A consumer brand wants a cordless floor-cleaning robot that vacuums and wet-mops in one pass. It will be made under contract and sold to flat owners with pets. They have hard floors, rugs and door sills, and low furniture that an upright cleaner cannot reach. They empty dust, fill water and clear hair by hand, without tools. The top must still look good after years of scraping under beds. The robot must find its own way, notice obstacles, and never drive down stairs.

It has to park on the brand's existing dock. This guides it with a 38 kHz infrared beam and gives 19 V, 0.6 A through two contacts. They stand 104 mm apart, 45 mm behind the robot's front edge and 17 mm above the floor, on a face that rises 28° toward the front.

The maker is an appliance contractor with moulding, metal pressing, die casting, board assembly and final assembly. Its regional suppliers cover springs, turned parts, rubber, foam, textiles, glass, motors, fans and battery packs.

| Target | Limit |
|---|---|
| Volume | 200,000 a year |
| Height | 90 mm at most |
| Turning on the spot | within a 400 mm gap |
| Mass, empty | 3.6 kg at most |
| Suction | 4,000 Pa |
| Battery supply | 14.4 V, 40 W at most |
| Run time, standard mode | 100 min at least |
| Travel speed | 0.25 m/s at least |
| Door sill | climbs 15 mm |
| Dust / water held | 350 ml / 150 ml at least |
| Exhaust filter | class E11 |
| Water | three flow levels, none when parked |
| Safety | IEC 60335-2-2; V-0 enclosure round battery and main electronics |
| Cost ex works, without dock | US$75 at most |

The designer's answer:

**What the floor asks of it**

At the mass limit, with up to 0.35 kg of water and dust, the robot weighs 3.95 kg × 9.81 = 39 N. If the two drive wheels carry it all, each takes about 20 N. The hardest moment is the 15 mm sill. A wheel of 35 mm radius touches its edge at a lever of √(35² − 20²) = 28.7 mm, so it needs 20 × 0.0287 = 0.57 N·m. The sill also sets the underside: the bumper's strip hangs 20 mm above the floor, and the belly slopes from 22.4 mm near the nose down to 10 mm.

**Round, and without a turret**

A square front would allow a wider brush. At this width and length, though, its corners would stand about 239 mm from the turning centre and need a 478 mm gap. The round body's farthest point is the nose, 175 mm from that centre, so 350 mm is enough.

A scanning turret would map better, but even a 15 mm one on an 80 mm body breaks the 90 mm limit, and it costs money. The robot therefore steers by gyroscope and wheel counts, with five infrared eyes behind the bumper window. Two receivers at the nose follow the dock's beam.

**Stacking the inside**

The front half holds the battery, fan and main board; the rear is a drawer. The fan's body occupies 16 to 44 mm above the floor, a flat suction duct 47 to 59.6 mm, and the board starts at 62 mm. Air goes from the brush into the bin, through the filter, forward through the duct to the fan, and out at the left wall. A fan inside the bin would shorten that path, but would take dust volume and bring electrics to the sink.

Separate dust and water boxes would need a second set of walls and latches. Instead the tank wraps round the dust room in one smoked polycarbonate bin, so the level shows. The dust room is about 111 cm² by 50 mm; less 106 ml for the filter tray, that leaves about 440 ml. Pressing the rear release drops its hook, which overlaps the catch by 1.6 mm.

**Wheels that stay on the ground**

Each wheel hangs on an arm pivoted 51 mm ahead of its axle, and drops 25 mm. I want the spring to press a raised tyre down with about 10 N for grip; the force eases as the arm drops. With the spring 26.5 mm from the pivot, that takes 10 × 51 / 26.5 = 19 N of spring force. The upper stop is a rib right over the axle, so the robot's weight has no lever along the arm, only about 11 mm across it.

A brushed 370 motor drives through 53:1. The wheel turns at 82 rpm, which gives 0.30 m/s. Its peak torque is 0.8 N·m against the 0.57 needed. At that peak the last mesh carries 0.8 / 0.016 = 50 N. The 12-tooth pinion, engaged over 4.5 mm at module 0.8 with a form factor of about 0.3, then sees 50 / (4.5 × 0.8 × 0.3) = 46 MPa. That is why the second gear is glass-filled nylon; grease limits the wear of its acetal mate. Two 686 bearings reach into the wheel, the nearer one centred 2.6 mm from the tyre's middle.

Brushless wheel motors would last longer, but the cost aim rules them out. It also makes all four drives share one pinion and one first gear.

**Brushes and hair**

The roller turns at 1,200 rpm through 9.3:1. Its rated 0.06 N·m gives 3 N at the 20 mm tuft radius. The head floats on two trunnions, from 2° down to 4° up, so the tufts follow rugs. When the roller reverses, its tufts drag a 31-tooth comb 40° into themselves to pull hair out. The guard unlatches by hand and the roller lifts out.

The side brush turns at 150 rpm through 48:1. Its rated 0.05 N·m gives 0.5 N at the 95 mm bristle tips.

**Water only on demand**

A wick or gravity feed is cheaper, but cannot give three levels or stop on the dock. A small peristaltic pump does both, because it pinches its own line shut. It feeds four outlets above the cloth's front edge; the outer ones are 1.5 mm and the inner ones 1.2 mm.

**Touch and edges**

The bumper moves 4 mm. Two sprung arms clear optical switches after 1.3 mm. The remaining 2.7 mm lasts only 9 ms at full speed, so the eyes must slow the robot first.

Three drop sensors look down. The nose one is 37 mm ahead of the trailing caster roller, which gives about 125 ms to stop. Just after reversing, while the caster still points forward, only about half of that is left, so the controller must hold the robot to half speed for the first 100 mm forward. That is eleven times the caster's 9 mm trail, enough for it to swing round.

**Materials and moulds for 200,000 a year**

At this volume nearly every shaped part is injection moulded. Most walls have 0.5 to 0.7° of draft, and edges where mould halves shut on each other lean about 3.2°. Chassis, top shell, battery door, bay panel, bumper, wheel and brush housings and ducts are PC-ABS V0. The gear cases are glass-filled nylon, which holds bearings and shaft centres. The roller core is an extruded tube, sawn and drilled for tufts. Wheel axles are cold headed, charging pads stamped in phosphor bronze, and foams die-cut.

The top plate is 3 mm toughened glass. At 452 g it is the heaviest bought part, but it resists scratches and the mass limit allows it. Plastic above the glass, or level with it, would scratch first, so the rims of bumper and top shell and the buttons end 0.5 mm below its face. The bumper's lip is 1.8 mm thick, which leaves 0.7 mm over the top shell; a 2.4 mm lip would leave only 0.1 mm.

**Power and leads**

Four 18650 cells give 14.4 V × 2.6 Ah = 37 Wh. Leads leave the board's edges through keyed plugs, with slack where arms, head and bumper move. Silicone hoses, 3 × 5 mm, join tank, pump and outlets.

**Putting it together, and taking it apart**

Gear drives are built open side up and closed first. The brush head goes into its saddles before the wheel arms; then come the arms with their housings, fan, ducts, bumper arms and board. Eight screws from below hold the top. The bumper lowers on and its strip takes six screws. Battery, caster, roller, guard and side brush all go in from below, so they also come out for service with the hull closed.

**Check against the brief**

- Volume: not shown; moulding suits it, but cavities and cycle times have to be worked out.
- Height: met, 80 of 90 mm.
- Turning gap: met, 350 of 400 mm over the bumper's rubber band; only the soft arms and bristles of the side brush reach farther.
- Mass: met, 3.29 of 3.6 kg.
- Suction: missed when everything is loaded, as shown under Supply; otherwise to be tested. The fan is rated at 4,000 Pa. At 18,000 rpm a 52 mm impeller could give only about 3,000 Pa, so it runs at 28,000 rpm, where the same sum allows about 7,000 Pa. Losses in the impeller and leakage along the path come off that, and whether 24 W is enough at this speed is to be tested too.
- Supply: 14.4 V met. The 40 W is to be tested: the motor, fan and pump ratings add up to 44.8 W, so the controller must trim the fan to 16 W when everything is loaded. That makes 36.8 W, and about 2 W for the boards, but leaves about 4,000 × (16 / 24)^(2/3) = 3,050 Pa, a miss that calls for a more efficient fan.
- Run time: to be tested. 100 minutes allows an average of 22 W, but the other ratings and the boards already take 22.8 W. Real loads have to be measured; if they leave the fan too little, the pack needs 18650 cells of higher capacity, as larger ones don't fit its box.
- Speed: met, 0.30 against 0.25 m/s.
- Sill: torque met, 0.8 against 0.57 N·m; the climb isn't shown. Friction alone would have to reach 28.7 / 20 = 1.4, so the lugs must hook the edge; the caster's roller, of 12 mm radius, can't mount it, so its dome must slide up. Both are to be worked out, then tested.
- Dust: met, about 440 against 350 ml.
- Water: met. The tank is about 70 cm² in plan and up to 50 mm high, and half of that would still be 175 ml against 150.
- Filter: class met by the E11 cassette; leakage past the foam round it is to be tested.
- Water control: the pump can be pulsed for three levels; the flows, and drips when parked, are to be tested.
- Dock: contacts met, 104 mm apart, 45 mm behind the front edge and 17 mm up on the 28° slope; following the beam is to be tested.
- Stairs: to be tested. All three drop sensors are in the front half, so the robot may reverse only over floor that it has just crossed. The test must also cover the half speed after reversing.
- Care without tools: met for dust, water, roller and caster; missed for the side brush, which one screw holds. Its core must snap onto the gear's hexagon instead, with a hold that is to be tested on rugs.
- Safety: V-0 is met by grade in all large parts round the battery and the main electronics. The bumper with its strip, the wheel and brush housings, the ducts and the buttons close openings in the hull, where plain ABS would miss the rating. They are therefore moulded in the chassis' PC-ABS V0, at a higher price; smaller parts that fill holes, such as the nylon arm cases and battery socket, have no V-0 grade yet, and one must be specified. IEC 60335-2-2 is to be tested.
- Cost: not costed; US$75 stays open until the parts list is priced. Shared gears, brushed motors and no turret serve it.
- Rugs: open; the mop can't lift and would wet them, so it needs a lift, or the buyer's answer on unclipping it first.
- Top's looks, finding its way, noticing obstacles: to be tested, with grit on the glass and once the steering is programmed.

Weak spots still open: the short bumper travel, for which a safe touch speed must be worked out; no separate stop button, which the buyer must rule on; and some short rib junctions in the chassis that stay sharp and need a radius.

**Still open to stairs and hair**

The model that follows still has the screwed side brush, and neither the half speed nor the reversing rule is programmed yet. Both gaps hold up release: the programming first, because a fall downstairs can hurt someone, and the brush because pet owners must be able to clear it without a tool.

design.py (build123d, millimetres) builds the pieces and their assembly, and ends with product, the parts list, where each made piece names the folder of its shop programs. Its other words: bodies: what moves as one, the first standing still; joins: how the copies of a body hold; joints: a tree, each at 0 in the pose drawn; stops: copies that meet at the end of a range; couples: gears, screws, belts and cables; followers: pushed along until they touch; plucks: bent aside at the tip; rolls: how it runs on the floor; springs: their two ends; cables: drawn only; order: each copy with the way it comes from, and how far; show: about six seconds of the product at work; along: threaded on before the wire is fixed; bends: pressed aside as the other moves; limbs: a latch, tab or flap that bends as part of its piece; yearly: how many are made in a year; spec: the ratings, loads, sizes and flows of such a product; drives: what moves each axis. Part 1 of 4:

FILE: design.py
"""Robot vacuum and mop. The nose points to -y; +x is the robot's left. Moulded pieces are drawn with their draft."""
import math
from functools import cache

from build123d import *


CUT, KEEP = Mode.SUBTRACT, Mode.INTERSECT
SIDES = (1, -1)  # left, right
DRAFT, SHUT_DRAFT = 0.6, 3.2  # on walls, and on edges along which the halves of a mould shut
RIB_ROOT = 0.5  # radius at the foot of a rib; inside corners of walls have half the wall
PILOT, CLEAR, BOSS = 2.3, 3.3, 5.8  # for ST2.9 screws (ISO 7049)
FINE_PILOT, FINE_CLEAR, FINE_BOSS = 1.7, 2.5, 4.4  # for ST2.2 screws

# Hull
BODY_R, BELLY, FLOOR, SEAM, TOP = 162, 10, 13.1, 25.3, 80
LEDGE, LEDGE_R, LEDGE_TOP, RIM_R, RIM_TOP = 22.4, 143, 24.9, 154, 30.5
FRONT_FLAT_R, REAR_FLAT_R = 120, 128
HULL_WALL, RIB_T, LOW_RIB_TOP, TALL_RIB_TOP, LOW = 2.4, 2, 22, 28, BELLY - 1  # LOW: where the chassis' features start, before its belly is cut
FRONT_FLOOR, REAR_SLOPE = [(LEDGE_R - 0.6, LEDGE_TOP, 6), (FRONT_FLAT_R - 0.6, FLOOR, 22), (0, FLOOR)], 0.39  # the floor's upper face
SPLIT = 4.2  # degrees behind the x axis, where the bumper's half of the hull ends
ROOF, SKIN, SKIRT_T, PLATE_R = 73.8, 77, 2.2, 139
CHEEK_Y, CHEEK_TOP = -6, 64  # where the top shell's wall behind the bumper steps down
TOWERS = [(s * x, y) for x, y in ((50, -139), (83.5, -62.5), (146.5, -18)) for s in SIDES]
REAR_TOWERS = [(s * 123, 85.5) for s in SIDES]
SEAT, REAR_SEAT, TOWER_H = 26, 35, 22
CORNER_X, CORNER_Y, CORNER_Z, CORNER_SLOPE = 115.6, 80.6, 28, 0.22
VENT = [(27, 34.5, 2), (76, 34.5, 2), (80, 63, 2), (31, 63, 2)]  # y, z
VENT_SURROUND, VENT_SINK = [(23, 31, 4), (78.5, 31, 4), (83, 66, 4), (28, 66, 4)], 0.6
VENT_SLOTS, VENT_Z, VENT_PITCH = 6, 38.6, 4.1
BUTTONS, BUTTON_D = [(s * 10, 68) for s in SIDES], 12
BUTTON_BOARD, BUTTON_SCREWS, BUTTON_Z, BUTTON_T = (52, 26), [(s * 22, 68) for s in SIDES], 69.4, 1.2
KEY_Z, KEY_H, KEY_TRAVEL = BUTTON_Z + BUTTON_T, 4.3, 0.3
LAMP_AT, TAPE_R, TAPE_T, TAPE_PROUD = (0, 69), (124, 136), 0.8, 0.3

# Bumper
BUMPER_AT, BUMPER_R, BUMPER_WALL, BUMPER_TRAVEL = (0, -4.5), 163, 3, 4
BUMPER_FOOT, BUMPER_TOP, BUMPER_INNER_R, BUMPER_LEAN, BUMPER_END = 26, 79.5, 140.5, 0.032, 3.7  # the top shell's rim and the buttons end at BUMPER_TOP too, below the glass
BEVEL_X, BEVEL_TOP = 161.3, 72  # inside the bumper's ends
WINDOW_Z, WINDOW_HALF, WINDOW_SINK, WINDOW_T = (38, 66), 82, 1.6, 2
BAND_Z, BAND_T = (30, 35.5), 1.5
STRIP_Z, STRIP_R = (20, 22), 151
STRIP_SCREW_R, STRIP_ANGLES, STRIP_SEAT, FRONT_BOSS_TOP = 157.4, (15.4, 56.3, 86.7), 20.9, 32
PEG_R, PEG_ANGLES, PEG_D, PEG_FLOAT = 143, (31, 60), 3.6, (0.25, 0.9)  # side play at rest and pushed in
EYE_ANGLES, EYE_R, EYE_Z, EYE_H = (-72, -38, 0, 38, 72), 157, 52, 6
HOMING_BOARD, HOMING_R, HOMING_Z, RECEIVER_X = (52, 10, 1), 155.3, 42, 6.6
HOMING_SOCKETS, HOMING_LEAD_X = (-20.7, -13.8, -6.9, 14.1, 21), 3.6  # x of each eye's socket, and of the main board's
IR_BOARD, IR_PEGS, BAFFLE, BAFFLE_X = (26, 7.2, 1), [(s * 10.8, 0) for s in SIDES], (4.4, 5.8, 3.7), 2.4
LEVER_PIVOT, LEVER_TIP, LEVER_Z, LEVER_T, LEVER_PLAY = (14, -134), (36, -157), 50, 4, 0.3
LEVER_SPRING_X, LEVER_PAD_Y, LEVER_WALL_Y, FLAG_AT, LEVER_STOP = 29, -143, -129, (8, -108), (18.3, -116)

# Underside
DROP_R, DROP_ANGLES, DROP_SIZE = 146.5, (-63.3, 0, 63.3), (29, 8.6)
PAD_R, PAD_ANGLE, PAD_SIZE, PAD_T = 134.5, 22.7, 18, 0.25
PAD_KNEE, PAD_HOOK, PAD_BARB, PAD_BEND = 3, 40, 0.95, 0.6
FRONT_SLOPE = math.degrees(math.atan2(LEDGE - BELLY, LEDGE_R - FRONT_FLAT_R))
DOOR, DOOR_T, DOOR_SCREWS, DOOR_SEAT, DOOR_HOOK_Y = (-60, -6, -109, -19.6), 2, [(-11, -38), (-11, -88)], 12.6, -50
BATTERY_BOX, BATTERY_ROOF, BATTERY = (-55.5, -17, -95, -22.8), 51, (37, 70, 37)  # four 18650 cells
DOOR_HOOK_W, DOOR_HOOK_Z, PLUG_BOX, PLUG_ROOF, PLUG_AT = 20, 21, (-58, -25, -107, -93), 30, (-41.5, -102)
CASTER_AT, CASTER_SOCKET_R, CASTER_ROOF, CASTER_TRAIL, CASTER_R = (0, -118), 24, 32.3, 9, 12
CASTER_LIP, CASTER_CLIP = 51, 31.6  # the slit tower's catch for the stem, and the stem's E-clip
BRUSH_AT, BRUSH_ANGLE, BRUSH_ARM_R, BRUSH_R = (-102, -90), 4, 41, 95
DISH = [(0, LEDGE), (15.2, LEDGE), (15.3, 20.8), (30, 19.6, 20), (42.5, BELLY + 0.9, 8), (48, BELLY - 0.3)]

# Wheels
TRACK, TYRE_R, TYRE_W, RIM_OUT_R, LUGS = 215, 35, 17, 30, 20
AXLE, PIVOT, ARM_X, ARM_DROP = (6, TYRE_R), (-45, 41), 117, 31  # y, z
WELL = [(97.8, -42, 3), (134, -42, 3), (134, 16, 20), (132.6, 25, 3), (120.7, 25, 2), (120.7, 42.7, 1), (97.8, 42.7, 2)]
WELL_X, WELL_Y, WELL_STEP = (97.5, 134.5), (-66, 43), 29  # inner faces of the walls
WHEEL_POSTS = [(141.5, 4), (130, 37), (90.5, -69)]
BARREL_R, STUB_R, STUB_END, SPRING_ARM, SPRING_X, SPRING_PEG_Y, TRIP_PIN = 14.5, 3, 20.4, 26.5, 124.6, 27, (-2, 27.6)

# Brush head
ROLLER_AT, ROLLER_L, ROLLER_R, CORE_R, BLADE_R = (5.5, 10, 20), 143, 20, 12, 18.5
BLADE_ROOT, BLADE_V, TUFT_V, TUFTS = 36, (19, 45), (-60, 13), 39  # degrees from straight down: middle, ends
GUARD, GUARD_Z, MOUTH = (-90, 95, -18, 49), (5, 7), (-74, 85, -13.2, 36)
LATCH_X, LATCH_Y, LATCH_R, GUARD_TABS, GUARD_LUGS = (-72.5, 76.5), -23.5, 10, (-45, 50), (-45, -13, 18, 50)
COMB_AT, COMB_X, COMB_TEETH, COMB_REACH, COMB_SWING = (-11, 9), (-59, 70), 31, 6.6, 40
HEAD_X, HEAD_Y, HEAD_ROOF, HEAD_EAR = (-75, 94.8), (-14, 36.6), 42, 26
# The head floats on two trunnions level with its throat; its weight presses the tufts on the floor, by 1.2 mm at its lower stop
HEAD_PIVOT, HEAD_SADDLES, TRUNNION_R, HEAD_DROP, HEAD_RISE = (45, HEAD_EAR + 1), (-68, 72), 2, 2, 4  # y, z; x; degrees
HEAD_STOP, HEAD_STOP_Z, HEAD_FRONT, CHIMNEY_ROOF, HAIRPIN_TOP = (20, -23.5), 33, -19.4, 27, 22
THROAT, OUTLET = (-30, 30, 20, 34), (-30, 30, 48.6, 58)  # x and z

# Air, water and board
FAN_AT, FAN_Z, FAN_R, FAN_NECK, FAN_EAR = (38, -62), (16, 44), 35, (60, 76, -42, -22), 26
FAN_POSTS, FAN_GASKET_T = [(-1, -52), (60, -98)], 4.5
DUCT_Z, DUCT_WALL, DUCT_SCREWS = (47, 58), 1.6, [(-4, -23.5), (44, -101)]
EXHAUST_FLOOR, EXHAUST_FOOT, EXHAUST_ANGLE, EXHAUST_RAMP, EXHAUST_END = 57, 40, 21.7, (136, 147), 155
PANEL_Y, PANEL_HALF, VALVE_AT, DUCT_END, GASKET_T, GASKET_W = (50, 52), 87, (-81, 18), 47.8, 3, 3
NOZZLES, NOZZLE_Y, MANIFOLD, MANIFOLD_INLET = ((18, 1.2), (54, 1.5)), 50.8, (-59, 59, 44.6, 53.3), (-45, 47.4)
MANIFOLD_TOP, HOSE, BARB_Z = 16.6, (3, 5), (46, 52)
PUMP_AT, PUMP_POSTS, PUMP_Z = (-128, 61), [(-141, 53), (-115, 69)], 30
SPEAKER_AT, SPEAKER_R, SPEAKER_Z = (92, -96), 11.5, 26
BOARD_Z, BOARD_T, BOARD_POSTS, DUCT_POST = 62, 1.6, [(-50, -32), (-50, -84), (0, -99)], (58, -82)
BOARD = [(-68, -24), (54, -24), (54, -50), (74, -50), (74, -104), (46, -130), (-44, -130), (-44, -98), (-68, -98)]

PLUGS = {  # JST sockets at the board's edges (battery VH, roller XH, charge EH, the others PH): x, y, the way that the mouth faces
    "pump": (-60, -24, 90), "roller": (-28, -24, 90), "buttons": (-1, -24, 90), "right wheel": (-68, -44, 180), "battery": (-68, -70, 180), "right drop": (-68, -90, 180),
    "side brush": (-44, -112, 180), "charge": (-28, -130, 270), "nose drop": (-12, -130, 270), "eyes": (5.5, -130, 270), "bump": (25, -130, 270),
    "fan": (55.3, -121.4, 313), "speaker": (66.5, -111, 313), "left drop": (74, -96, 0), "left wheel": (74, -78, 0),
}

# Bin and mop
BAY = [(88.5, 53.6), (127, 105)]  # the left wall of the bay
BAY_ROOF_Z = (65.4, 67.4)
BIN_R, BIN_FLAT_R, BIN_Y, BIN_RIM, BIN_TOP, BIN_WALL = 161.4, 145, 54, 63, 65, 2.6
DUST, RAIL = (-74, 74, 56, 134), (96, 108, 86, 13, 17)  # rail: x from, to; y to; z from, to
RAIL_END_PLAY = 0.2  # the pockets' ends keep the bin's tail from sinking
RAIL_PLAN = [(RAIL[0], 61), (RAIL[1], 77), (RAIL[1], RAIL[2], 1.5), (RAIL[0], RAIL[2], 1.5)]
GRIP_WALL, GRIP_Z, CLIP_Z, CLIP_GROOVE = [(116, 90), (101, 128)], 36, 27, (101.5, 116.3)
CLIP_W, CLIP_GROOVE_H, MOP_LUG_AT, MOP_LUG_TOP = 13.6, 4.2, 13.5, 22
RELEASE_HALF, RELEASE_Z, RELEASE_SWING, RELEASE_POSTS, RELEASE_SEAT = 68, (67.8, 74.5), 7.1, [(s * 36, 147) for s in SIDES], 53
BIN_HINGE, HINGE_PIN_R, RELEASE_FORK_X, LID_FORK_X, FORK_W = (139, RELEASE_Z[0]), 1.5, 58, 29.7, 4.5  # y, z of the release's and the dust lid's axis
HINGE_FLATS, LID_ENTRY, RELEASE_ENTRY, CHEEK_W, SPIGOT_IN = 2.4, 55, -50, 8, 1.35
CATCH_Y, CATCH_Z, HOOK_TOP = 155.8, 70.3, 71.9
LID_SWING, LID_TAB, LID_CATCH_X, LID_CATCH_Z, LID_CATCH_Y = 166.5, (14, 49), 48, 51.5, (52.35, 53.8)
PLUG_TAB_WAY, PLUG_STRAP_WAY, PLUG_STRAP = 115, 250, 22
FILL_AT, TRAY, TRAY_Z, TRAY_RIM, MAGNET_AT = (98, 100), (-36, 36, 58.8, 118.4), 37, 61.6, (0, 78)
TRAY_Y, FILTER_Z, FILTER_T, OUTLET_FOAM, RIM_FOAM = sum(TRAY[2:]) / 2, 41.5, 7, 4, 2
MOP_HALF, MOP_Y, MOP_R, CLOTH_R, CLOTH_T, MOP_T = 139.5, 42, 163, 158.5, 3, 2.6
MOP_ROLLER_AT, MOP_ROLLER_R, CLOTH_SQUEEZE, HEM_W, STITCH_R = (0, 157), 4, 0.2, 2.5, 146
MOP_PIN_THROAT = 1.8  # the roller's pin snaps through it


# ---------------------------------------------------------------- sketches
def polar(r, angle, at=(0, 0)):
    return at[0] + r * math.cos(math.radians(angle)), at[1] + r * math.sin(math.radians(angle))


def bearing_of(a, b):
    return math.degrees(math.atan2(b[1] - a[1], b[0] - a[0]))


def meeting(a, ra, b, rb, turn):
    """The point ra from a and rb from b, left (1) or right (-1) of the line between them."""
    d = math.dist(a, b)
    return polar(ra, bearing_of(a, b) + turn * math.degrees(math.acos((ra**2 + d**2 - rb**2) / (2 * ra * d))), a)


def mirrored(points):
    return [(-p[0], *p[1:]) for p in points]


def both(points):
    """A left half outline and its mirror image."""
    return [*points, *mirrored(points)[::-1]]


def outline(points, z=0.0, r=0.0):
    """A polygon at height z; a point's third number, or r, rounds its corner."""
    if sum(a[0] * b[1] - a[1] * b[0] for a, b in zip(points, [*points[1:], points[0]])) < 0:
        points = points[::-1]
    spots, corners, edges = [Vector(p[0], p[1], z) for p in points], [], []
    for k, at in enumerate(spots):
        radius = points[k][2] if len(points[k]) > 2 else r
        u, v = (spots[k - 1] - at).normalized(), (spots[(k + 1) % len(spots)] - at).normalized()
        half = math.radians(u.get_angle(v)) / 2
        run = radius / math.tan(half)
        corners.append((at + u * run, at + (u + v).normalized() * (radius / math.sin(half) - radius), at + v * run) if radius else (at,))
    for corner, following in zip(corners, [*corners[1:], corners[0]]):
        if len(corner) > 1:
            edges.append(Edge.make_three_point_arc(*corner))
        edges.append(Edge.make_line(corner[-1], following[0]))
    return Face(Wire(edges))


def face_up(face):
    return face if face.normal_at().Z > 0 else -face


def corners(x0, x1, y0, y1, grow=0.0):
    return [(x0 - grow, y0 - grow), (x1 + grow, y0 - grow), (x1 + grow, y1 + grow), (x0 - grow, y1 + grow)]


def rect(x0, x1, y0, y1, z=0.0, r=0.0, grow=0.0):
    return outline(corners(x0, x1, y0, y1, grow), z, r)


def centred(w, h, z=0.0, r=0.0, at=(0, 0), grow=0.0):
    return rect(at[0] - w / 2, at[0] + w / 2, at[1] - h / 2, at[1] + h / 2, z, r, grow)


def disc(r, at=(0, 0), z=0.0):
    return Face(Wire.make_circle(r, Plane((at[0], at[1], z))))


def discs(r, spots, z=0.0):
    return [disc(r, at, z) for at in spots]


def hexagon(flats, z=0.0):
    return outline([polar(flats / math.sqrt(3), 60 * k) for k in range(6)], z)


def bar(a, b, width, z=0.0):
    """A strip from a to b."""
    way = bearing_of(a, b)
    return outline([polar(width / 2, way + turn, at) for at, turn in ((a, -90), (b, -90), (b, 90), (a, 90))], z)


def belt(circles, z=0.0, grow=0.0):
    """The taut outline round circles ((x, y), r)."""
    circles = [(at, r + grow) for at, r in circles]
    reach = lambda c, a: c[0][0] * math.cos(math.radians(a)) + c[0][1] * math.sin(math.radians(a)) + c[1]
    outer = [max(circles, key=lambda c: reach(c, a + 0.5)) for a in range(360)]
    ring = [c for c, before in zip(outer, [outer[-1], *outer]) if c is not before]
    ways = [bearing_of(a[0], b[0]) - math.degrees(math.acos((a[1] - b[1]) / math.dist(a[0], b[0]))) for a, b in zip(ring, [*ring[1:], ring[0]])]
    point = lambda c, a: (*polar(c[1], a, c[0]), z)
    edges = []
    for k, c in enumerate(ring):
        first, last = ways[k - 1], ways[k - 1] + (ways[k] - ways[k - 1]) % 360
        edges += [Edge.make_three_point_arc(point(c, first), point(c, (first + last) / 2), point(c, last)), Edge.make_line(point(c, last), point(ring[(k + 1) % len(ring)], last))]
    return Face(Wire(edges))


def slot(a, b, width, z=0.0):
    return belt([(a, width / 2), (b, width / 2)], z)


def inset(points, by):
    """The corners (x, y, radius) of an anticlockwise outline, moved inward."""
    moved = []
    for a, (x, y, r), c in zip([points[-1], *points], points, [*points[1:], points[0]]):
        way_in = bearing_of(a, (x, y))
        turn = (bearing_of((x, y), c) - way_in + 180) % 360 - 180
        moved.append((*polar(by / math.cos(math.radians(turn / 2)), way_in + turn / 2 + 90, (x, y)), r - by * math.copysign(1, turn)))
    return moved


def wall_plan(line, width, z=0.0):
    """A wall along a line of corners (x, y, radius of the line)."""
    sides = []
    for half in (width / 2, -width / 2):
        ends = [(*polar(half, bearing_of(a, b) + 90, at), width / 3) for a, b, at in ((*line[:2], line[0]), (*line[-2:], line[-1]))]
        sides.append([ends[0], *inset(line, half)[1:-1], ends[1]])
    return outline([*sides[0], *sides[1][::-1]], z)


def radial(points, angle=0.0, at=(0, 0), r=0.0):
    """A section (r, z) in the upright plane that leaves the point at in that direction."""
    return Plane((*at, 0), (*polar(1, angle), 0), (*polar(1, angle - 90), 0)) * outline(points, r=r)


def across(points, x, r=0.0):
    """A section (y, z) at x; it extrudes toward +x."""
    return Plane.YZ.offset(x) * outline(points, r=r)


def facing(points, y, r=0.0):
    """A section (x, z) at y; it extrudes toward -y."""
    return Plane.XZ.offset(-y) * outline(points, r=r)


def upright(at):
    return Axis((*at, 0), (0, 0, 1))


def turned(points, spots=((0, 0),), mode=Mode.ADD):
    """Revolves a section (r, z) about an upright axis at each spot."""
    add([revolve(radial(points, at=at), upright(at), mode=Mode.PRIVATE) for at in spots], mode=mode)


def level_edges(body, z):
    """The edges that lie at height z."""
    return body.edges().filter_by(lambda edge: all(abs((edge @ t).Z - z) < 1e-4 for t in (0, 0.4, 1)))


def sharp_edges(body):
    """The edges at which two faces meet without running into each other."""
    faces = {}
    for face in body.faces():
        for edge in face.edges():
            faces.setdefault(edge, []).append(face)
    return ShapeList(edge for edge, pair in faces.items() if len(pair) == 2 and pair[0].normal_at(edge @ 0.5).get_angle(pair[1].normal_at(edge @ 0.5)) > 5)


def rooted(r, foot, top, root, draft=DRAFT):
    """The section of a round boss that grows from a face at foot, with a radius at its root."""
    sunk, brim = foot - math.copysign(0.5, top - foot), r + root + 0.05
    return [(0, sunk), (brim, sunk), (brim, foot), (r, foot, root), (r - abs(top - foot) * math.tan(math.radians(draft)), top), (0, top)]


def pilot_holes(spots, top, depth, d=PILOT):
    """Cored holes for tapping screws, down from top, or up if the depth is negative."""
    extrude(discs(d / 2, spots, top), -depth, taper=DRAFT, mode=CUT)


def nose_frame(angle, r, z, at=(0, 0)):
    """A frame on a circle, so many degrees to the left of the nose: x along the circle, y inward."""
    return Pos(*polar(r, angle - 90, at), z) * Rot(0, 0, angle)


def tooth_outline(module, teeth, shift, z):
    """Involute spur teeth, 20 degrees, with moulding backlash and round roots; a tooth points along +x."""
    pitch_r, involute = module * teeth / 2, lambda a: math.tan(a) - a
    base_r, root_r, tip_r = pitch_r * math.cos(math.radians(20)), pitch_r + (shift - 1.25) * module, pitch_r + (shift + 0.95) * module
    at_pitch = (math.pi / 2 + 2 * shift * math.tan(math.radians(20)) - 0.1) / teeth + involute(math.radians(20))
    half = lambda r: math.degrees(at_pitch - involute(math.acos(min(base_r / r, 1))))
    low_r = max(base_r, root_r + 0.25 * module)
    flank = (low_r, 0.55 * low_r + 0.45 * tip_r, tip_r)
    edges = []
    for k in range(teeth):
        point = lambda r, hand, tooth=k: (*polar(r, 360 * tooth / teeth + hand * half(r)), z)
        edges += [Edge.make_three_point_arc(*(point(r, -1) for r in flank)), Edge.make_line(point(tip_r, -1), point(tip_r, 1))]
        edges += [Edge.make_three_point_arc(*(point(r, 1) for r in flank[::-1])), Edge.make_three_point_arc(point(low_r, 1), point(root_r, 0, k + 0.5), point(low_r, -1, k + 1))]
    return face_up(Face(Wire(edges)))


# ---------------------------------------------------------------- gear trains
CASE_WALL, GEAR_GAP, SHIFT, PIN_D = 1.8, 0.7, 0.3, 2
LEVEL_A, LEVEL_B, LEVEL_C, CASE_DEEP, HEAD_DEEP = (2.2, 4.2), (4.7, 7.7), (8.1, 12.6), 13, 9.8
HEAD_LEVEL, PINION_TOP, SOCKET_BEARING = (5.4, 9.5), 5, (12, 18, 4)
MODULES, PINION_TEETH, BIG_TEETH = (0.5, 0.6, 0.8), 12, 48
WHEEL_TEETH, SIDE_TEETH, IDLER_TEETH, SOCKET_TEETH = 40, 36, 40, 28
MOTOR_SEAT_R, SHAFT_END, SHAFT_FLAT = 13.4, 2, 0.5  # every shaft ends in a D, 2 by 1.5
# Can motors 370, 320 and 385: diameter, length, boss, shaft, thread and spacing of the face screws
WHEEL_MOTOR, SIDE_MOTOR, ROLLER_MOTOR = (24.4, 30.8, 6.45, 2, 3, 17), (24.4, 18.4, 6.45, 2, 2, 17), (27.7, 38, 10, 2.3, 2.5, 16)
PINS = {CASE_DEEP: (12, (0.8, 2)), HEAD_DEEP: (10, (0.8, 0.8))}  # by a case's depth: the pins' length, and the floors of their blind holes


def spacing(stage, a, b):
    return MODULES[stage] * (a + b) / 2


def case_r(stage, teeth):
    return MODULES[stage] * (teeth / 2 + 1) + GEAR_GAP + CASE_WALL


FIRST_SPAN, SECOND_SPAN = spacing(0, PINION_TEETH, BIG_TEETH), spacing(1, PINION_TEETH, BIG_TEETH)
# Shafts of each train from the motor to the output, in its case's coordinates
ARM_OUT, ARM_FIRST = (AXLE[0] - PIVOT[0], AXLE[1] - PIVOT[1]), polar(FIRST_SPAN, 20)
ARM_SHAFTS = [(0, 0), ARM_FIRST, meeting(ARM_FIRST, SECOND_SPAN, ARM_OUT, spacing(2, PINION_TEETH, WHEEL_TEETH), -1), ARM_OUT]
ARM_SCREWS = [polar(9.6, 200), (33, 16.3), (63.5, 9)]
SIDE_SECOND = polar(spacing(2, PINION_TEETH, SIDE_TEETH), 20)
SIDE_FIRST = polar(SECOND_SPAN, 70, SIDE_SECOND)
SIDE_SHAFTS = [polar(FIRST_SPAN, 10, SIDE_FIRST), SIDE_FIRST, SIDE_SECOND, (0, 0)]
SIDE_SCREWS, SIDE_Z = [(32, -9), (4, 20), (46, 41)], 33
SIDE_COVER_SCREWS = [(17, -11.6), (33, 38.5)]
HEAD_MOTOR, HEAD_IDLER = (-14, 37.3), polar(spacing(1, IDLER_TEETH, SOCKET_TEETH), 65)
HEAD_SHAFTS = [HEAD_MOTOR, meeting(HEAD_IDLER, spacing(1, PINION_TEETH, IDLER_TEETH), HEAD_MOTOR, FIRST_SPAN, 1), HEAD_IDLER, (0, 0)]
HEAD_SCREWS, HEAD_EARS = [(-14, 6), (10, 37), (14.5, 2.5)], [(25.5, 25), (-25, 17)]
ARM_ROUNDS = [*zip(ARM_SHAFTS, (MOTOR_SEAT_R, case_r(0, BIG_TEETH), case_r(1, BIG_TEETH), case_r(2, WHEEL_TEETH))), *((at, 3.6) for at in ARM_SCREWS[1:])]
ARM_HULL = [[ARM_ROUNDS[0], (ARM_FIRST, case_r(0, BIG_TEETH) - 0.2)], ARM_ROUNDS[1:]]
SIDE_HULL = [[*zip(SIDE_SHAFTS, (MOTOR_SEAT_R, case_r(0, BIG_TEETH), case_r(1, BIG_TEETH), case_r(2, SIDE_TEETH))), *((at, 4.4) for at in SIDE_SCREWS)]]
HEAD_HULL = [[*zip(HEAD_SHAFTS, (MOTOR_SEAT_R + 0.6, case_r(0, BIG_TEETH), case_r(1, IDLER_TEETH), case_r(1, SOCKET_TEETH))), *((at, 3.6) for at in HEAD_SCREWS)]]
SIDE_POSTS = [(BRUSH_AT[0] + x, BRUSH_AT[1] - y) for x, y in SIDE_SCREWS]


def motor_screws(shafts, size):
    return [polar(size[5] / 2, bearing_of(*shafts[:2]) + turn, shafts[0]) for turn in (90, -90)]


def d_shaft(z, grow=0.0):
    return disc(SHAFT_END / 2 + grow, z=z) & rect(-SHAFT_END, SHAFT_FLAT + grow, -SHAFT_END, SHAFT_END, z)


# ---------------------------------------------------------------- hull
def bay_x(y, grow=0.0):
    (x0, y0), (x1, y1) = BAY
    return x0 + (y - y0) * (x1 - x0) / (y1 - y0) + grow / math.sin(math.radians(bearing_of(*BAY)))


def bay_outline(z, grow=0.0, r=4.0):
    front = BAY[0][1] - grow
    return outline(both([(bay_x(front, grow), front, r), (bay_x(130, grow), 130, 2), (bay_x(130, grow), 180, 2)]), z)


def corner_z(y):
    return CORNER_Z + (y - CORNER_Y) * CORNER_SLOPE


def shoulder_cuts(z):
    """The hull's rear half slants away from the bumper's ends."""
    wedge = [(152.6, 9), (166, 9), (166, 15.6), (152.6, 11)]
    return [outline(wedge, z), outline(mirrored(wedge), z)]


def pad_z(r):
    return BELLY + (r - FRONT_FLAT_R) * math.tan(math.radians(FRONT_SLOPE)) - 0.4


def corner_rooms(z, grow=0.0):
    """The plans at height z of the finger rooms under the hull's rear corners; their walls lean by SHUT_DRAFT."""
    grow += (LEDGE - z) * math.tan(math.radians(SHUT_DRAFT))
    room = [(CORNER_X - grow, CORNER_Y - grow, 11 + grow), (200, CORNER_Y - grow), (200, 200), (CORNER_X - grow, 200)]
    return [outline(room, z), outline(mirrored(room), z)]


def corner_roof(lift=0.0):
    return across([(70, 0), (120, 0), (120, corner_z(120) + lift), (70, corner_z(70) + lift)], 0)


def chimney_mouths():
    """The section of the room behind the latch chimneys, whose ends lean for the mould's shut-off."""
    lean = lambda z: (HEAD_FRONT - 0.02 - (z - BELLY - 1.5) * math.tan(math.radians(SHUT_DRAFT)), z)
    return [lean(BELLY + 1.5), (0, BELLY + 1.5), (0, CHIMNEY_ROOF + 3), lean(CHIMNEY_ROOF + 3)]


def stem_slit(reach):
    """The V between the jaws that grip the caster's stem, at its foot and at its top; reach: half its length at each."""
    return [centred(2 * half, width, z, at=CASTER_AT) for half, width, z in zip(reach, (1.1, 2.8), (CASTER_LIP - 13, CASTER_LIP + 2))]


def sided(points):
    return [*points, *mirrored(points)]


def round_roots(body, r):
    """Rounds the corners in which the last feature meets what was there."""
    fillet(body.edges(Select.NEW).filter_by(lambda edge: edge.center().Z > LOW + 0.1), r)


def well_walls(floor):
    """They carry the arms' saddles."""
    (x0, x1), (y0, y1), h = WELL_X, WELL_Y, HULL_WALL / 2
    line = [(123, y0 - h, 0), *((x, y, h + 1.4) for x, y in ((x0 - h, y0 - h), (x0 - h, y1 + h), (121 + h, y1 + h), (121 + h, WELL_STEP + h), (x1 + h, WELL_STEP + h))), (x1 + h, -50.3, 0)]
    extrude([wall_plan(side, HULL_WALL, LOW) for side in (line, mirrored(line))], PIVOT[1] - LOW, taper=0.5)
    round_roots(floor, h)


def post_r(foot, top, d=BOSS):
    return d / 2 + (top - foot) * 0.01 + 0.1


def posts_on(floor, spots, top, root=0.9, d=BOSS):
    extrude(discs(post_r(LOW, top, d), spots, LOW), top - LOW, taper=DRAFT)
    round_roots(floor, root)


def towers(spots, seat):
    turned([(0, LOW), (4.9, LOW), (4.6, seat + HULL_WALL), (3.3, seat + HULL_WALL, RIB_ROOT), (3, seat + TOWER_H), (0, seat + TOWER_H)], spots)


def ribs(runs, top):
    extrude([bar(*ends, RIB_T, LOW) for ends in runs], top - LOW, taper=0.5)


def level_ribs(runs):
    """Ribs on the level floor, with their roots."""
    section = both(rooted(RIB_T / 2, FLOOR, LOW_RIB_TOP, RIB_ROOT, 0.5)[1:-1])
    for a, b in runs:
        extrude(radial(section, bearing_of(a, b) + 90, a), math.dist(a, b))


def front_floor():
    """The chassis ahead of the bumper's ends, solid down to LOW. Its last degree is the riser to the rear half."""
    (x0, x1), (y0, _), wall, h, front_post = WELL_X, WELL_Y, HULL_WALL, HULL_WALL / 2, WHEEL_POSTS[2]
    with BuildPart() as floor:
        # Belly, slope, ledge and rim; the dome over the side brush's dish
        turned([(0, LOW), (RIM_R + 0.2, LOW), (RIM_R - 0.1, RIM_TOP), (RIM_R - 1.8, RIM_TOP), (RIM_R - 1.9, LEDGE_TOP, 0.9), *FRONT_FLOOR])
        with BuildPart():
            turned([(0, LOW), (51.2, LOW), (31, 22.1, 20), (17.6, 23.2, 30), (0, 23.2)], [BRUSH_AT])
            extrude(disc(LEDGE_R + 6), TOP, mode=KEEP)
        round_roots(floor, 4)
        well_walls(floor)
        revolve(radial(corners(0, 200, 0, TOP), SPLIT + 1), Axis.Z, 178 - 2 * SPLIT, mode=CUT)
        # Caster socket and latch chimneys
        turned([(0, LOW), (CASTER_SOCKET_R + wall, LOW), (CASTER_SOCKET_R + 2, CASTER_ROOF + 2.3, 2), (4.2, CASTER_ROOF + 2.3, h), (3.3, CASTER_LIP + 1.2), (0, CASTER_LIP + 1.2)], [CASTER_AT])
        round_roots(floor, h)
        extrude([slot((x, LATCH_Y), (x, LATCH_Y + 10), 2 * LATCH_R + 3.6, LOW) for x in LATCH_X], CHIMNEY_ROOF + 1.8 - LOW, taper=0.5)
        round_roots(floor, 0.9)
        # Screw towers and posts, seats of the speaker and of the bumper's springs
        towers(TOWERS[2:4], SEAT)
        round_roots(floor, 0.9)
        towers([*TOWERS[:2], *TOWERS[4:]], SEAT)
        posts_on(floor, sided(WHEEL_POSTS[:1]), PIVOT[1], RIB_ROOT)
        posts_on(floor, DUCT_SCREWS, DUCT_Z[1], d=FINE_BOSS)
        posts_on(floor, FAN_POSTS, FAN_EAR)
        posts_on(floor, SIDE_POSTS[::2], SIDE_Z)
        extrude(discs(post_r(LOW, SIDE_Z), SIDE_POSTS[1:2], LOW), SIDE_Z - LOW, taper=DRAFT)
        turned([(0, LOW), (SPEAKER_R + 1.7, LOW), (SPEAKER_R + 1.4, SPEAKER_Z + 3), (0, SPEAKER_Z + 3)], [SPEAKER_AT])
        round_roots(floor, RIB_ROOT)
        extrude([centred(12, 4, LOW, 0.8, (s * (LEVER_SPRING_X - 1.5), LEVER_WALL_Y - 0.2)) for s in SIDES], LEVER_Z + 4 - LOW, taper=0.5)
        round_roots(floor, RIB_ROOT)
        with BuildPart():  # the wheel housings' front posts, each on a web
            extrude(discs(post_r(LOW, PIVOT[1]), sided([front_post]), LOW), PIVOT[1] - LOW, taper=DRAFT)
            extrude([bar((s * front_post[0], front_post[1]), (s * (x0 - 1), y0 - 0.8), 5, LOW) for s in SIDES], PIVOT[1] - 1 - LOW, taper=DRAFT)
        ribs([(FAN_POSTS[1], (76, -126))], LOW_RIB_TOP)
        round_roots(floor, RIB_ROOT)
        ribs([(front_post, FAN_POSTS[1])], LOW_RIB_TOP)
        round_roots(floor, RIB_ROOT)
        ribs([(mirrored([front_post])[0], SIDE_POSTS[0])], TALL_RIB_TOP)
        round_roots(floor, RIB_ROOT)
        # Battery box with the pocket for its plug, on the door's recess
        with BuildPart() as boxes:
            extrude(rect(*BATTERY_BOX, LOW, 3.7, 2.2), BATTERY_ROOF + 2.2 - LOW, taper=0.5)
            fillet(level_edges(boxes, BATTERY_ROOF + 2.2), 1.5)
            extrude(rect(*PLUG_BOX, LOW, 3.7, 2.2), PLUG_ROOF + 2.2 - LOW, taper=0.5)
            round_roots(boxes, h)
            extrude(rect(*DOOR, LOW, 3, wall), FLOOR + DOOR_T - LOW, taper=1)
            round_roots(boxes, 0.9)
        ribs([(SIDE_POSTS[0], (BATTERY_BOX[0] - 1, SIDE_POSTS[0][1]))], TALL_RIB_TOP)
        # Ribs that tie the wells, the battery box and the caster socket together
        tie = LATCH_Y - 3
        level_ribs([((BATTERY_BOX[1] + 1, tie), (x0 - h, tie)), ((h - x0, tie), (BATTERY_BOX[0] - 1, tie)), ((FAN_POSTS[0][0], tie), (FAN_POSTS[0][0], -93))])
        paired = [(WHEEL_POSTS[0], (152.6, 4)), ((x1 + h, -46), (145.6, -46))]
        ribs([*paired, *map(mirrored, paired)], TALL_RIB_TOP)
        extrude([bar((s * WHEEL_POSTS[0][0], WHEEL_POSTS[0][1]), (s * (x1 + 1), WHEEL_POSTS[0][1]), 5, LOW) for s in SIDES], PIVOT[1] - 1 - LOW, taper=DRAFT)
        with BuildPart():  # seat of the side brush's dust seal
            turned([(0, 20), (17.7, 20), (17.5, LEDGE_TOP), (0, LEDGE_TOP)], [BRUSH_AT])
            extrude(disc(LEDGE_R + 6), TOP, mode=KEEP)
    return floor.part


def rear_floor():
    """The chassis behind the bumper's ends, solid down to LOW."""
    (x0, _), (_, y1), wall, h = WELL_X, WELL_Y, HULL_WALL, HULL_WALL / 2
    rise = lambda r: (r, FLOOR + (r - REAR_FLAT_R + 0.5) * REAR_SLOPE)
    with BuildPart() as floor:
        turned([(0, LOW), (BODY_R, LOW), rise(BODY_R), (REAR_FLAT_R - 0.5, FLOOR, 18), (0, FLOOR)])
        well_walls(floor)
        revolve(radial(corners(0, 200, 0, TOP), 180 - SPLIT), Axis.Z, 180 + 2 * SPLIT, mode=CUT)
        # Walls of the bin's bay, posts, and the brush head's saddles
        extrude([slot((s * bay_x(53, h), 53), (s * bay_x(97, h), 97), wall + 0.3, LOW) for s in SIDES], EXHAUST_FLOOR - LOW, taper=0.5)
        round_roots(floor, h)
        with BuildPart():  # raised over the finger rooms
            extrude(corner_rooms(LOW, wall), 40, taper=SHUT_DRAFT)
            extrude(corner_roof(wall), 170, both=True, mode=KEEP)
            extrude(disc(BODY_R + 8), TOP, mode=KEEP)
        fillet(floor.edges(Select.NEW).filter_by(lambda edge: edge.center().Z > FLOOR and math.hypot(edge.center().X, edge.center().Y) < BODY_R - 1), 0.8)
        posts_on(floor, sided(WHEEL_POSTS[1:2]), PIVOT[1], 0.7)
        posts_on(floor, PUMP_POSTS, PUMP_Z)
        extrude([rect(x - 1.5, x + 1.5, 41.3, PANEL_Y[0] - 0.3, LOW) for x in HEAD_SADDLES], HEAD_PIVOT[1] + TRUNNION_R - LOW, taper=0.5)
        round_roots(floor, RIB_ROOT)
        ribs([((119.6, y1 + h), (106, 74.5))], TALL_RIB_TOP)
        round_roots(floor, RIB_ROOT)
        ribs([((s * (121 + h), 37), (s * WHEEL_POSTS[1][0], 37)) for s in SIDES], TALL_RIB_TOP)
        round_roots(floor, RIB_ROOT)
        ribs([((s * WHEEL_POSTS[1][0], 37), (s * 156, 37)) for s in SIDES], TALL_RIB_TOP - 0.3)
        round_roots(floor, RIB_ROOT)
        turned([(159.6, LOW), (180, LOW), (180, 50), (159.2, 50), (159.6, SEAM)], mode=CUT)
        # The lip under the top shell's skirt
        revolve(radial([(156.5, LOW), (BODY_R, LOW), (BODY_R, SEAM), (159.6, SEAM), (159.4, 28), (157.9, 28), (*rise(157.8), 1.2), rise(156.5)], SPLIT), Axis.Z, 180 - 2 * SPLIT)
        towers(REAR_TOWERS, REAR_SEAT)
        extrude([rect(*sorted((s * 84, s * 90.5)), PANEL_Y[0] - 2.2, PANEL_Y[1] + 1.8, LOW, 0.8) for s in SIDES], 40 - LOW, taper=0.5)  # take the bay's panel
        level_ribs([((HEAD_SADDLES[1], y1 + h), (x0 + h, y1 + h))])
    return floor.part

@cache
def make_chassis():
    (x0, x1), h = WELL_X, HULL_WALL / 2
    with BuildPart() as chassis:
        add([front_floor(), rear_floor()])
        extrude(centred(HULL_WALL, DOOR_HOOK_W + 4, LOW, at=(DOOR[0] - 1.3, DOOR_HOOK_Y)), DOOR_HOOK_Z - LOW, taper=0.5)
        # Saddles and lower stop of the brush head
        extrude([Plane.YZ.offset(x) * slot(HEAD_PIVOT, (HEAD_PIVOT[0], 40), 2 * TRUNNION_R + 0.2) for x in HEAD_SADDLES], 2, both=True, mode=CUT)
        sink = (HEAD_PIVOT[0] - HEAD_STOP[1] + 1.2) * math.tan(math.radians(HEAD_DROP))
        extrude(centred(15, 2.4, LOW, at=HEAD_STOP), HEAD_EAR - sink - LOW, taper=0.5)
        extrude(disc(post_r(LOW, HEAD_STOP_Z), HEAD_STOP, LOW), HEAD_STOP_Z - LOW, taper=DRAFT)
        # Posts on the roofs of the battery box and the caster socket, and those of the door's screws
        for spots, foot, top in ((BOARD_POSTS[:2], BATTERY_ROOF + 2.2, BOARD_Z), (BOARD_POSTS[2:], CASTER_ROOF + 2.3, BOARD_Z), (sided([LEVER_PIVOT]), CASTER_ROOF + 2.3, LEVER_Z - LEVER_T / 2)):
            turned(rooted(post_r(foot, top), foot, top, RIB_ROOT), spots)
        extrude(discs(2.3, sided([LEVER_PIVOT]), LEVER_Z - LEVER_T / 2), LEVER_T + LEVER_PLAY, taper=0.5)
        turned(rooted(2, CASTER_ROOF + 2.3, LEVER_Z + LEVER_T / 2, RIB_ROOT), sided([LEVER_STOP]))  # keep the arms in until the bumper is on
        extrude(discs(6.2, DOOR_SCREWS, LOW), 16.2 - LOW, taper=1)
        turned(rooted(post_r(LOW, 24), 16.2, 24, RIB_ROOT), DOOR_SCREWS)
        extrude([bar(at, (BATTERY_BOX[1] + 1, at[1]), 5, LOW) for at in DOOR_SCREWS], 23 - LOW, taper=DRAFT)
        extrude(bar((-17.2, -94.2), (-13.4, -98.4), 9, LOW), CASTER_ROOF - LOW, taper=DRAFT)
        extrude([centred(5.4, 3, LEVER_Z - 2.6, at=(s * LEVER_SPRING_X, LEVER_WALL_Y - 1.5)) for s in SIDES], 8, mode=CUT)
        extrude([centred(7.6, 12.6, CASTER_ROOF, 1, at) for at in sided([FLAG_AT])], 7, taper=DRAFT)
        # Room under the speaker, down to the floor
        with BuildPart(mode=CUT):
            turned([(0, LOW), (SPEAKER_R - 1.2, LOW), (SPEAKER_R - 1, SPEAKER_Z), (SPEAKER_R + 0.15, SPEAKER_Z), (SPEAKER_R + 0.15, SPEAKER_Z + 3), (0, SPEAKER_Z + 3)], [SPEAKER_AT])
            turned([(0, 0), (RIM_R, 0), (RIM_R, LEDGE_TOP), *FRONT_FLOOR], mode=CUT)
        extrude(nose_frame(44, math.hypot(*SPEAKER_AT), 22.4) * centred(2 * SPEAKER_R + 5, 6), 8, taper=-0.5, mode=CUT)  # lets the sound out
        # The belly and its slopes, the side brush's dish, the rear corners
        revolve(radial([(0, 0), (170, 0), (170, LEDGE), (LEDGE_R, LEDGE), (FRONT_FLAT_R, BELLY, 24), (0, BELLY)], 180 - SPLIT), Axis.Z, 180 + 2 * SPLIT, mode=CUT)
        revolve(radial([(0, 0), (166, 0), (166, 25.6), (REAR_FLAT_R, BELLY, 20), (0, BELLY)], SPLIT), Axis.Z, 180 - 2 * SPLIT, mode=CUT)
        turned([*DISH, (48, 0), (0, 0)], [BRUSH_AT], CUT)
        with BuildPart(mode=CUT) as rooms:
            extrude(corner_rooms(LOW), 40, taper=SHUT_DRAFT)
            extrude(corner_roof(), 170, both=True, mode=KEEP)
            fillet(rooms.edges(Select.NEW).filter_by(lambda edge: edge.center().Z > LEDGE and abs(edge.center().X) < 169 and edge.center().Y < 119), h)
        extrude(shoulder_cuts(20), 12, mode=CUT)
        # Openings: bin bay with its two rails, wheel wells, brush head with room to float
        extrude(bay_outline(LOW), 60, taper=-0.5, mode=CUT)
        extrude([outline(RAIL_PLAN, RAIL[3]), outline(mirrored(RAIL_PLAN), RAIL[3])], RAIL[4] - RAIL[3], taper=0.5)
        extrude([outline(WELL, LOW), outline(mirrored(WELL), LOW)], 15, mode=CUT)
        extrude(rect(GUARD[0] - 0.6, GUARD[1] + 0.1, HEAD_FRONT, 41, LOW, 1), 20, taper=-0.5, mode=CUT)
        extrude([rect(x - 7.8, x + 7.8, 40, 44.2, LOW, 0.8) for x in GUARD_TABS], 5, taper=-0.5, mode=CUT)
        extrude(rect(GUARD[0] - 0.6, GUARD[1] + 0.1, 39, GUARD[3] + 0.8, LOW), 1.4, mode=CUT)
        with BuildPart(mode=CUT) as chimneys:
            extrude([slot((x, LATCH_Y), (x, LATCH_Y + 10), 2 * LATCH_R + 0.3, LOW) for x in LATCH_X], CHIMNEY_ROOF - LOW, taper=0.5)
            fillet(level_edges(chimneys, CHIMNEY_ROOF), RIB_ROOT)
        extrude([across(chimney_mouths(), x) for x in LATCH_X], LATCH_R + 3, both=True, mode=CUT)
        extrude([rect(*sorted((x + s * 4.9, x + s * 9.5)), LEDGE_Y[0] - 0.4, -18, CHIMNEY_ROOF - 1) for x in LATCH_X for s in SIDES], 4, taper=-0.5, mode=CUT)  # the head's ledges pass here
        for s in SIDES:
            extrude(Plane.YZ.offset(s * (x0 - h)) * disc(BARREL_R + 0.1, PIVOT), 2, both=True, mode=CUT)
            extrude(Plane.YZ.offset(s * (x1 + h)) * disc(STUB_R + 0.15, PIVOT), 2, both=True, mode=CUT)
        extrude([rect(*sorted((s * 83, s * (PANEL_HALF + 0.2))), *PANEL_Y, FLOOR) for s in SIDES], 30, taper=-0.5, mode=CUT)
        # Pockets from below: battery and door, caster, screw heads, drop windows
        extrude(rect(*DOOR, LOW, 1.5, 0.25), BELLY + DOOR_T - LOW, mode=CUT)
        for box, roof in ((BATTERY_BOX, BATTERY_ROOF), (PLUG_BOX, PLUG_ROOF)):
            with BuildPart(mode=CUT) as pocket:
                extrude(rect(*box, LOW, 1.5), roof - LOW, taper=0.5)
                fillet(level_edges(pocket, roof), 1)
        extrude(discs(4.4, DOOR_SCREWS, LOW), 14 - LOW, taper=1, mode=CUT)
        extrude(centred(2.3, DOOR_HOOK_W + 0.6, LOW, at=(DOOR[0] + 1.05, DOOR_HOOK_Y)), 7, mode=CUT)
        extrude(centred(11.2, 7.2, PLUG_ROOF, at=PLUG_AT), 2.2, mode=CUT)
        turned([(0, LOW), (CASTER_SOCKET_R, LOW), (CASTER_SOCKET_R - 0.3, CASTER_ROOF, 1), (2.22, CASTER_ROOF), (2.04, CASTER_LIP), (1.7, CASTER_LIP), (1.7, CASTER_LIP + 0.7), (2.4, CASTER_LIP + 1.4), (0, CASTER_LIP + 1.4)], [CASTER_AT], CUT)
        loft(stem_slit((5, 5)), mode=CUT)
        bore = lambda seat: [(0, LOW), (3.3, LOW), (3.05, seat), (CLEAR / 2, seat), (CLEAR / 2 + 0.2, seat + TOWER_H), (0, seat + TOWER_H)]
        turned(bore(SEAT), TOWERS, CUT)
        turned(bore(REAR_SEAT), REAR_TOWERS, CUT)
        extrude([nose_frame(a, DROP_R, LEDGE) * centred(*DROP_SIZE, r=3.2, grow=1.3) for a in DROP_ANGLES], -3, mode=CUT)
        extrude([nose_frame(a, DROP_R, LEDGE - 1) * centred(*DROP_SIZE, r=2, grow=0.05) for a in DROP_ANGLES], 9, taper=0.5, mode=CUT)
        extrude(centred(14, 3, LEDGE - 1, at=(0, 5 - DROP_R)), 8.6, taper=0.5, mode=CUT)
        # Flats and tab slots for the charging pads
        for s in SIDES:
            near, far = PAD_R - 8.2, PAD_R + 8.2
            extrude(radial([(near, pad_z(near)), (far, pad_z(far)), (far, pad_z(far) + 1.8), (near, pad_z(near) + 1.8)], s * PAD_ANGLE - 90), PAD_SIZE / 2 + 0.6, both=True)
        extrude([nose_frame(s * PAD_ANGLE, PAD_R - 1, LOW) * centred(1.2, 9.4, at=(t * (PAD_SIZE / 2 + 0.15), 0)) for s in SIDES for t in SIDES], 16, mode=CUT)
        extrude([pad_frame(s) * centred(1, 6.6, -0.1, at=(t * (PAD_SIZE / 2 - 0.35), 0)) for s in SIDES for t in SIDES], 0.5, mode=CUT)
        # Holes: side brush shaft, water outlets, switch sockets, screw pilots
        extrude(disc(4.3, BRUSH_AT, LEDGE - 1), 5, mode=CUT)
        extrude([disc(d / 2, (s * x, NOZZLE_Y), LOW) for x, d in NOZZLES for s in SIDES], FLOOR - LOW, mode=CUT)
        extrude([centred(5.2, 10.2, CASTER_ROOF + 4, at=at) for at in sided([FLAG_AT])], 4, mode=CUT)
        with BuildPart(mode=CUT):
            for spots, foot, top in ((sided(WHEEL_POSTS), LOW, PIVOT[1]), ([HEAD_STOP], LOW, HEAD_STOP_Z), (DUCT_SCREWS, LOW, DUCT_Z[1]), (SIDE_POSTS, LOW, SIDE_Z), (FAN_POSTS, LOW, FAN_EAR), (PUMP_POSTS, LOW, PUMP_Z),
                                     (BOARD_POSTS[:2], BATTERY_ROOF, BOARD_Z), (BOARD_POSTS[2:], CASTER_ROOF, BOARD_Z)):
                for at in spots:
                    extrude(disc((FINE_PILOT + 0.2 if spots is DUCT_SCREWS else PILOT) / 2, at, top), -min(top - max(foot + 2.3, post_foot(at)), 17), taper=DRAFT)
            extrude(discs(FINE_PILOT / 2 + 0.1, sided([LEVER_PIVOT]), LEVER_Z + LEVER_T / 2 + LEVER_PLAY), -11, taper=DRAFT)
            extrude(discs(PILOT / 2, DOOR_SCREWS, 14), 11, taper=DRAFT)
    return chassis.part


def post_foot(at):
    """How deep a pilot hole may go: to the floor's top, which rises toward the rim and over the side brush."""
    flat_r, slope = (REAR_FLAT_R, 0.38) if at[1] > WELL_STEP else (FRONT_FLAT_R, math.tan(math.radians(FRONT_SLOPE)))
    floor = min(FLOOR + max(math.hypot(*at) - flat_r, 0) * slope, LEDGE_TOP - 0.8)
    return max(floor, 21 if math.dist(at, BRUSH_AT) < 36 else 14.5)


def skirt_r(z):
    return BODY_R - (z - SEAM) * 0.029


def skirt_openings(mode=Mode.ADD):
    """The mould's halves shut along their upright edges, which lean by SHUT_DRAFT."""
    extrude(bay_outline(BIN_TOP + 0.6, 0.1), SEAM - 1.6 - BIN_TOP, taper=-SHUT_DRAFT, mode=mode)
    extrude(rect(-RELEASE_HALF - 0.3, RELEASE_HALF + 0.3, 142, 180, RELEASE_Z[1] + 0.3), BIN_TOP - RELEASE_Z[1] - 0.3, taper=-SHUT_DRAFT, mode=mode)
    extrude(across([(CORNER_Y - 0.4, SEAM - 1), (200, SEAM - 1), (200, corner_z(112)), (112, corner_z(112)), (CORNER_Y - 0.1, CORNER_Z)], 0), 200, both=True, mode=mode)


def cheek_steps():
    """The room ahead of and under each cheek, the wall behind the bumper's end. The mould's halves shut on its leaning faces."""
    front = [(-200, SEAM - 1), (CHEEK_Y + 0.5, SEAM - 1), (CHEEK_Y - 3, CHEEK_TOP), (-200, CHEEK_TOP)]
    ahead = lambda z, y: outline(both([(200, -40), (200, 27.3 + y), (152.6, 11 + y)]), z)
    with BuildPart() as room:
        extrude(across(front, 0), 200, both=True)
        loft([ahead(SEAM - 1, 0.6), ahead(RIM_TOP + 0.2, 0.06)])
    return room.part


def vent_surround():
    revolve(radial([(skirt_r(28) - VENT_SINK, 28), (220, 28), (220, 69), (skirt_r(69) - VENT_SINK, 69)]), Axis.Z, 45)
    extrude(across(VENT_SURROUND, 130), 90, mode=KEEP)


@cache
def make_top_shell():
    wall = SKIRT_T
    with BuildPart() as shell:
        revolve(radial([(0, ROOF), (PLATE_R + 2.5, ROOF), (PLATE_R + 2.6, TOP - wall), (skirt_r(TOP) - wall, TOP - wall, 6.8), (BODY_R - wall, SEAM), (BODY_R, SEAM), (skirt_r(BUMPER_TOP), BUMPER_TOP, 8), (PLATE_R + 0.4, BUMPER_TOP), (PLATE_R + 0.3, SKIN), (0, SKIN)], SPLIT), Axis.Z, 180 - 2 * SPLIT)
        revolve(radial([(0, ROOF), (149.7, ROOF, 1.2), (150.2, RIM_TOP), (152.7, RIM_TOP), (152.2, SKIN, 3), (0, SKIN)], 180 - SPLIT), Axis.Z, 180 + 2 * SPLIT)
        # Walls that close the hull behind the bumper's ends
        with BuildPart():
            extrude([bar((s * 148.7, 10.8), (s * 163, 15.7), 2.8, TOP - 0.5) for s in SIDES], RIM_TOP - 2 - TOP + 0.5, taper=0.5)
            extrude([bar((s * 141, 11.1), (s * 152.4, 11.9), 1.8, TOP - 0.5) for s in SIDES], ROOF - TOP + 0.5, taper=0.5)
            # and that close the exhaust duct's end, where the roof steps up
            over_foam = [polar(half, EXHAUST_ANGLE + 90, polar(EXHAUST_END - 2.5, EXHAUST_ANGLE)) for half in (-18.5, 20.5)]
            extrude([bar(*ends, 1.7, TOP - 0.5) for ends in (((134, 39.2), (158, 39.2)), ((118, 75.2), (143, 75.2)), over_foam)], ROOF - TOP + 0.5, taper=0.5)
            turned([(0, RIM_TOP + 0.2), (skirt_r(RIM_TOP) - 1, RIM_TOP + 0.2), (skirt_r(TOP) - 1, TOP - 1, 8), (0, TOP - 1)], mode=KEEP)
        extrude(shoulder_cuts(SEAM - 1), 60, taper=-0.5, mode=CUT)
        add(cheek_steps(), mode=CUT)
        # Room for the bin and its release; the skirt rises over the finger room
        skirt_openings(CUT)
        extrude(rect(-10, 10, CATCH_Y, CATCH_Y + 2, SKIN), CATCH_Z - SKIN, taper=DRAFT)  # catch for the release
        extrude(across(VENT, 130), 40, mode=CUT)
        with BuildPart(mode=CUT):
            vent_surround()
        # Bosses
        for spots, foot in ((TOWERS, SEAT + TOWER_H), (REAR_TOWERS, REAR_SEAT + TOWER_H)):
            top = ROOF + 1 if spots is TOWERS else TOP - 1.5
            extrude(discs(BOSS / 2, spots, foot), top - foot, taper=-DRAFT)
            pilot_holes(spots, foot, -18)
        extrude(discs(FINE_BOSS / 2, BUTTON_SCREWS, KEY_Z), ROOF - BUTTON_Z, taper=-DRAFT)
        ribs = [((-x, y), (x, y)) for x, y in ((105, 92), (86, 110), (56, 128))] + [((s * x, y0), (s * x, y1)) for x, y0, y1 in ((35, 56, 128.5), (65, 56, 122), (95, 68, 101)) for s in SIDES]
        extrude([bar(*ends, 1.6, ROOF + 1) for ends in ribs], BAY_ROOF_Z[1] - ROOF - 1, taper=DRAFT)
        extrude(discs(FINE_PILOT / 2, BUTTON_SCREWS, BUTTON_Z), SKIN - BUTTON_Z, mode=CUT)
        extrude([*discs(BUTTON_D / 2 + 0.2, BUTTONS, ROOF - 1), disc(1.5, LAMP_AT, ROOF - 1)], 5, mode=CUT)
        extrude(centred(28, 16, ROOF, 2, (PLUGS["battery"][0] + 4, PLUGS["battery"][1])), 1.4, taper=1, mode=CUT)  # over the battery's socket and its latch
        extrude(disc(PLATE_R + 0.25, z=SKIN), -TAPE_PROUD, mode=CUT)  # the glass lies on its tape alone
        turned(corners(TAPE_R[0] - 0.3, TAPE_R[1] + 0.3, SKIN - TAPE_T, SKIN), mode=CUT)
        rest, pushed = PEG_FLOAT  # the slots widen rearward, so that the bumper can yaw when one side is hit
        extrude([belt([((x, y + rest), PEG_D / 2 + rest), ((x, y + BUMPER_TRAVEL - pushed), PEG_D / 2 + pushed)], ROOF - 1) for x, y in bumper_pegs()], 5, mode=CUT)
    return shell.part


def make_bay_roof():
    z0, z1 = BAY_ROOF_Z
    with BuildPart() as roof:
        extrude(bay_outline(z0, -0.5), z1 - z0)
        extrude(disc(BODY_R - 5, z=z0), z1 - z0, mode=KEEP)
        extrude(rect(-RELEASE_HALF - 2, RELEASE_HALF + 2, 130, 170, z0, 3), z1 - z0, mode=CUT)
        extrude(rect(-BUTTON_BOARD[0] / 2 - 2, BUTTON_BOARD[0] / 2 + 2, 40, 86, z0, 3), z1 - z0, mode=CUT)  # the button board comes out through it
    return roof.part


def make_top_plate():
    with BuildPart() as plate:
        turned([(0, SKIN), (PLATE_R, SKIN), (PLATE_R, TOP - 0.6), (PLATE_R - 0.6, TOP), (0, TOP)])
        extrude(discs(BUTTON_D / 2 + 1, BUTTONS, SKIN), TOP - SKIN, mode=CUT)
    return plate.part


def make_plate_tape():
    """Foam, adhesive on both sides: it lets the shell grow under the glass."""
    with BuildPart() as tape:
        extrude(disc(TAPE_R[1]) - disc(TAPE_R[0]), TAPE_T)
    return tape.part


def make_button():
    r = BUTTON_D / 2
    with BuildPart() as button:
        socket = [(0, TOP - 1.6), (0.85, TOP - 1.6), (0.9, KEY_Z + KEY_H), (1.65, KEY_Z + KEY_H), (1.65, KEY_Z + 2.6), (1.9, KEY_Z + 2.3), (2.7, KEY_Z + 2.3), (2.8, TOP - 1.6)]
        turned([*socket, (r - 1.4, TOP - 1.6), (r - 1.3, ROOF - 1.5), (r + 1.3, ROOF - 1.5), (r + 1.3, ROOF - 0.3), (r, ROOF - 0.3), (r - 0.1, BUMPER_TOP, 0.6), (0, BUMPER_TOP)])
    return button.part


def make_vent_grille():
    shell = lambda deep, deeper: [(skirt_r(z) - d, z) for z, d in ((28, deep), (70, deep), (70, deeper), (28, deeper))]
    with BuildPart() as grille:
        revolve(radial(shell(2.25, 3.5)), Axis.Z, 40)
        extrude(across([(24.5, 32), (78.2, 32), (82.9, 65.5), (29.2, 65.5)], 120, 3), 50, mode=KEEP)
        with BuildPart():
            revolve(radial(shell(0.7, 2.25)), Axis.Z, 40)
            extrude(across([(27.2, 34.65), (75.85, 34.65), (79.8, 62.85), (31.15, 62.85)], 120, 2), 50, mode=KEEP)
        lean = (VENT[3][0] - VENT[0][0]) / (VENT[3][1] - VENT[0][1])
        rows = [(lean * k * VENT_PITCH, VENT_Z + k * VENT_PITCH) for k in range(VENT_SLOTS)]
        extrude([Plane.YZ.offset(120) * slot((31 + dy, z), (73.5 + dy, z), 1.9) for dy, z in rows], 50, mode=CUT)
    return grille.part


def make_battery_door():
    with BuildPart() as door:
        extrude(rect(*DOOR, BELLY, 1.3), DOOR_T)
        extrude(disc(CASTER_SOCKET_R, CASTER_AT, BELLY), DOOR_T, mode=CUT)
        turned([*DISH, (48, 0), (0, 0)], [BRUSH_AT], CUT)
        extrude(discs(4.2, DOOR_SCREWS, BELLY + 1), 3, taper=1)
        turned([(0, BELLY), (3.05, BELLY), (3, DOOR_SEAT), (CLEAR / 2, DOOR_SEAT), (CLEAR / 2, 14), (0, 14)], DOOR_SCREWS, CUT)
        x, z = DOOR[0], DOOR_HOOK_Z + 0.1
        with BuildPart():  # the hook
            extrude(facing([(x + 0.03, 11), (x + 1.4, 11), (x + 1.05, z + 2.3), (x + 0.15, z + 2.3), (x - 0.95, z + 0.5), (x - 0.95, z), (x - 0.07, z)], DOOR_HOOK_Y), DOOR_HOOK_W, both=True)
            extrude(centred(10, DOOR_HOOK_W, 11, at=(x, DOOR_HOOK_Y)), z, taper=SHUT_DRAFT, mode=KEEP)
    return door.part
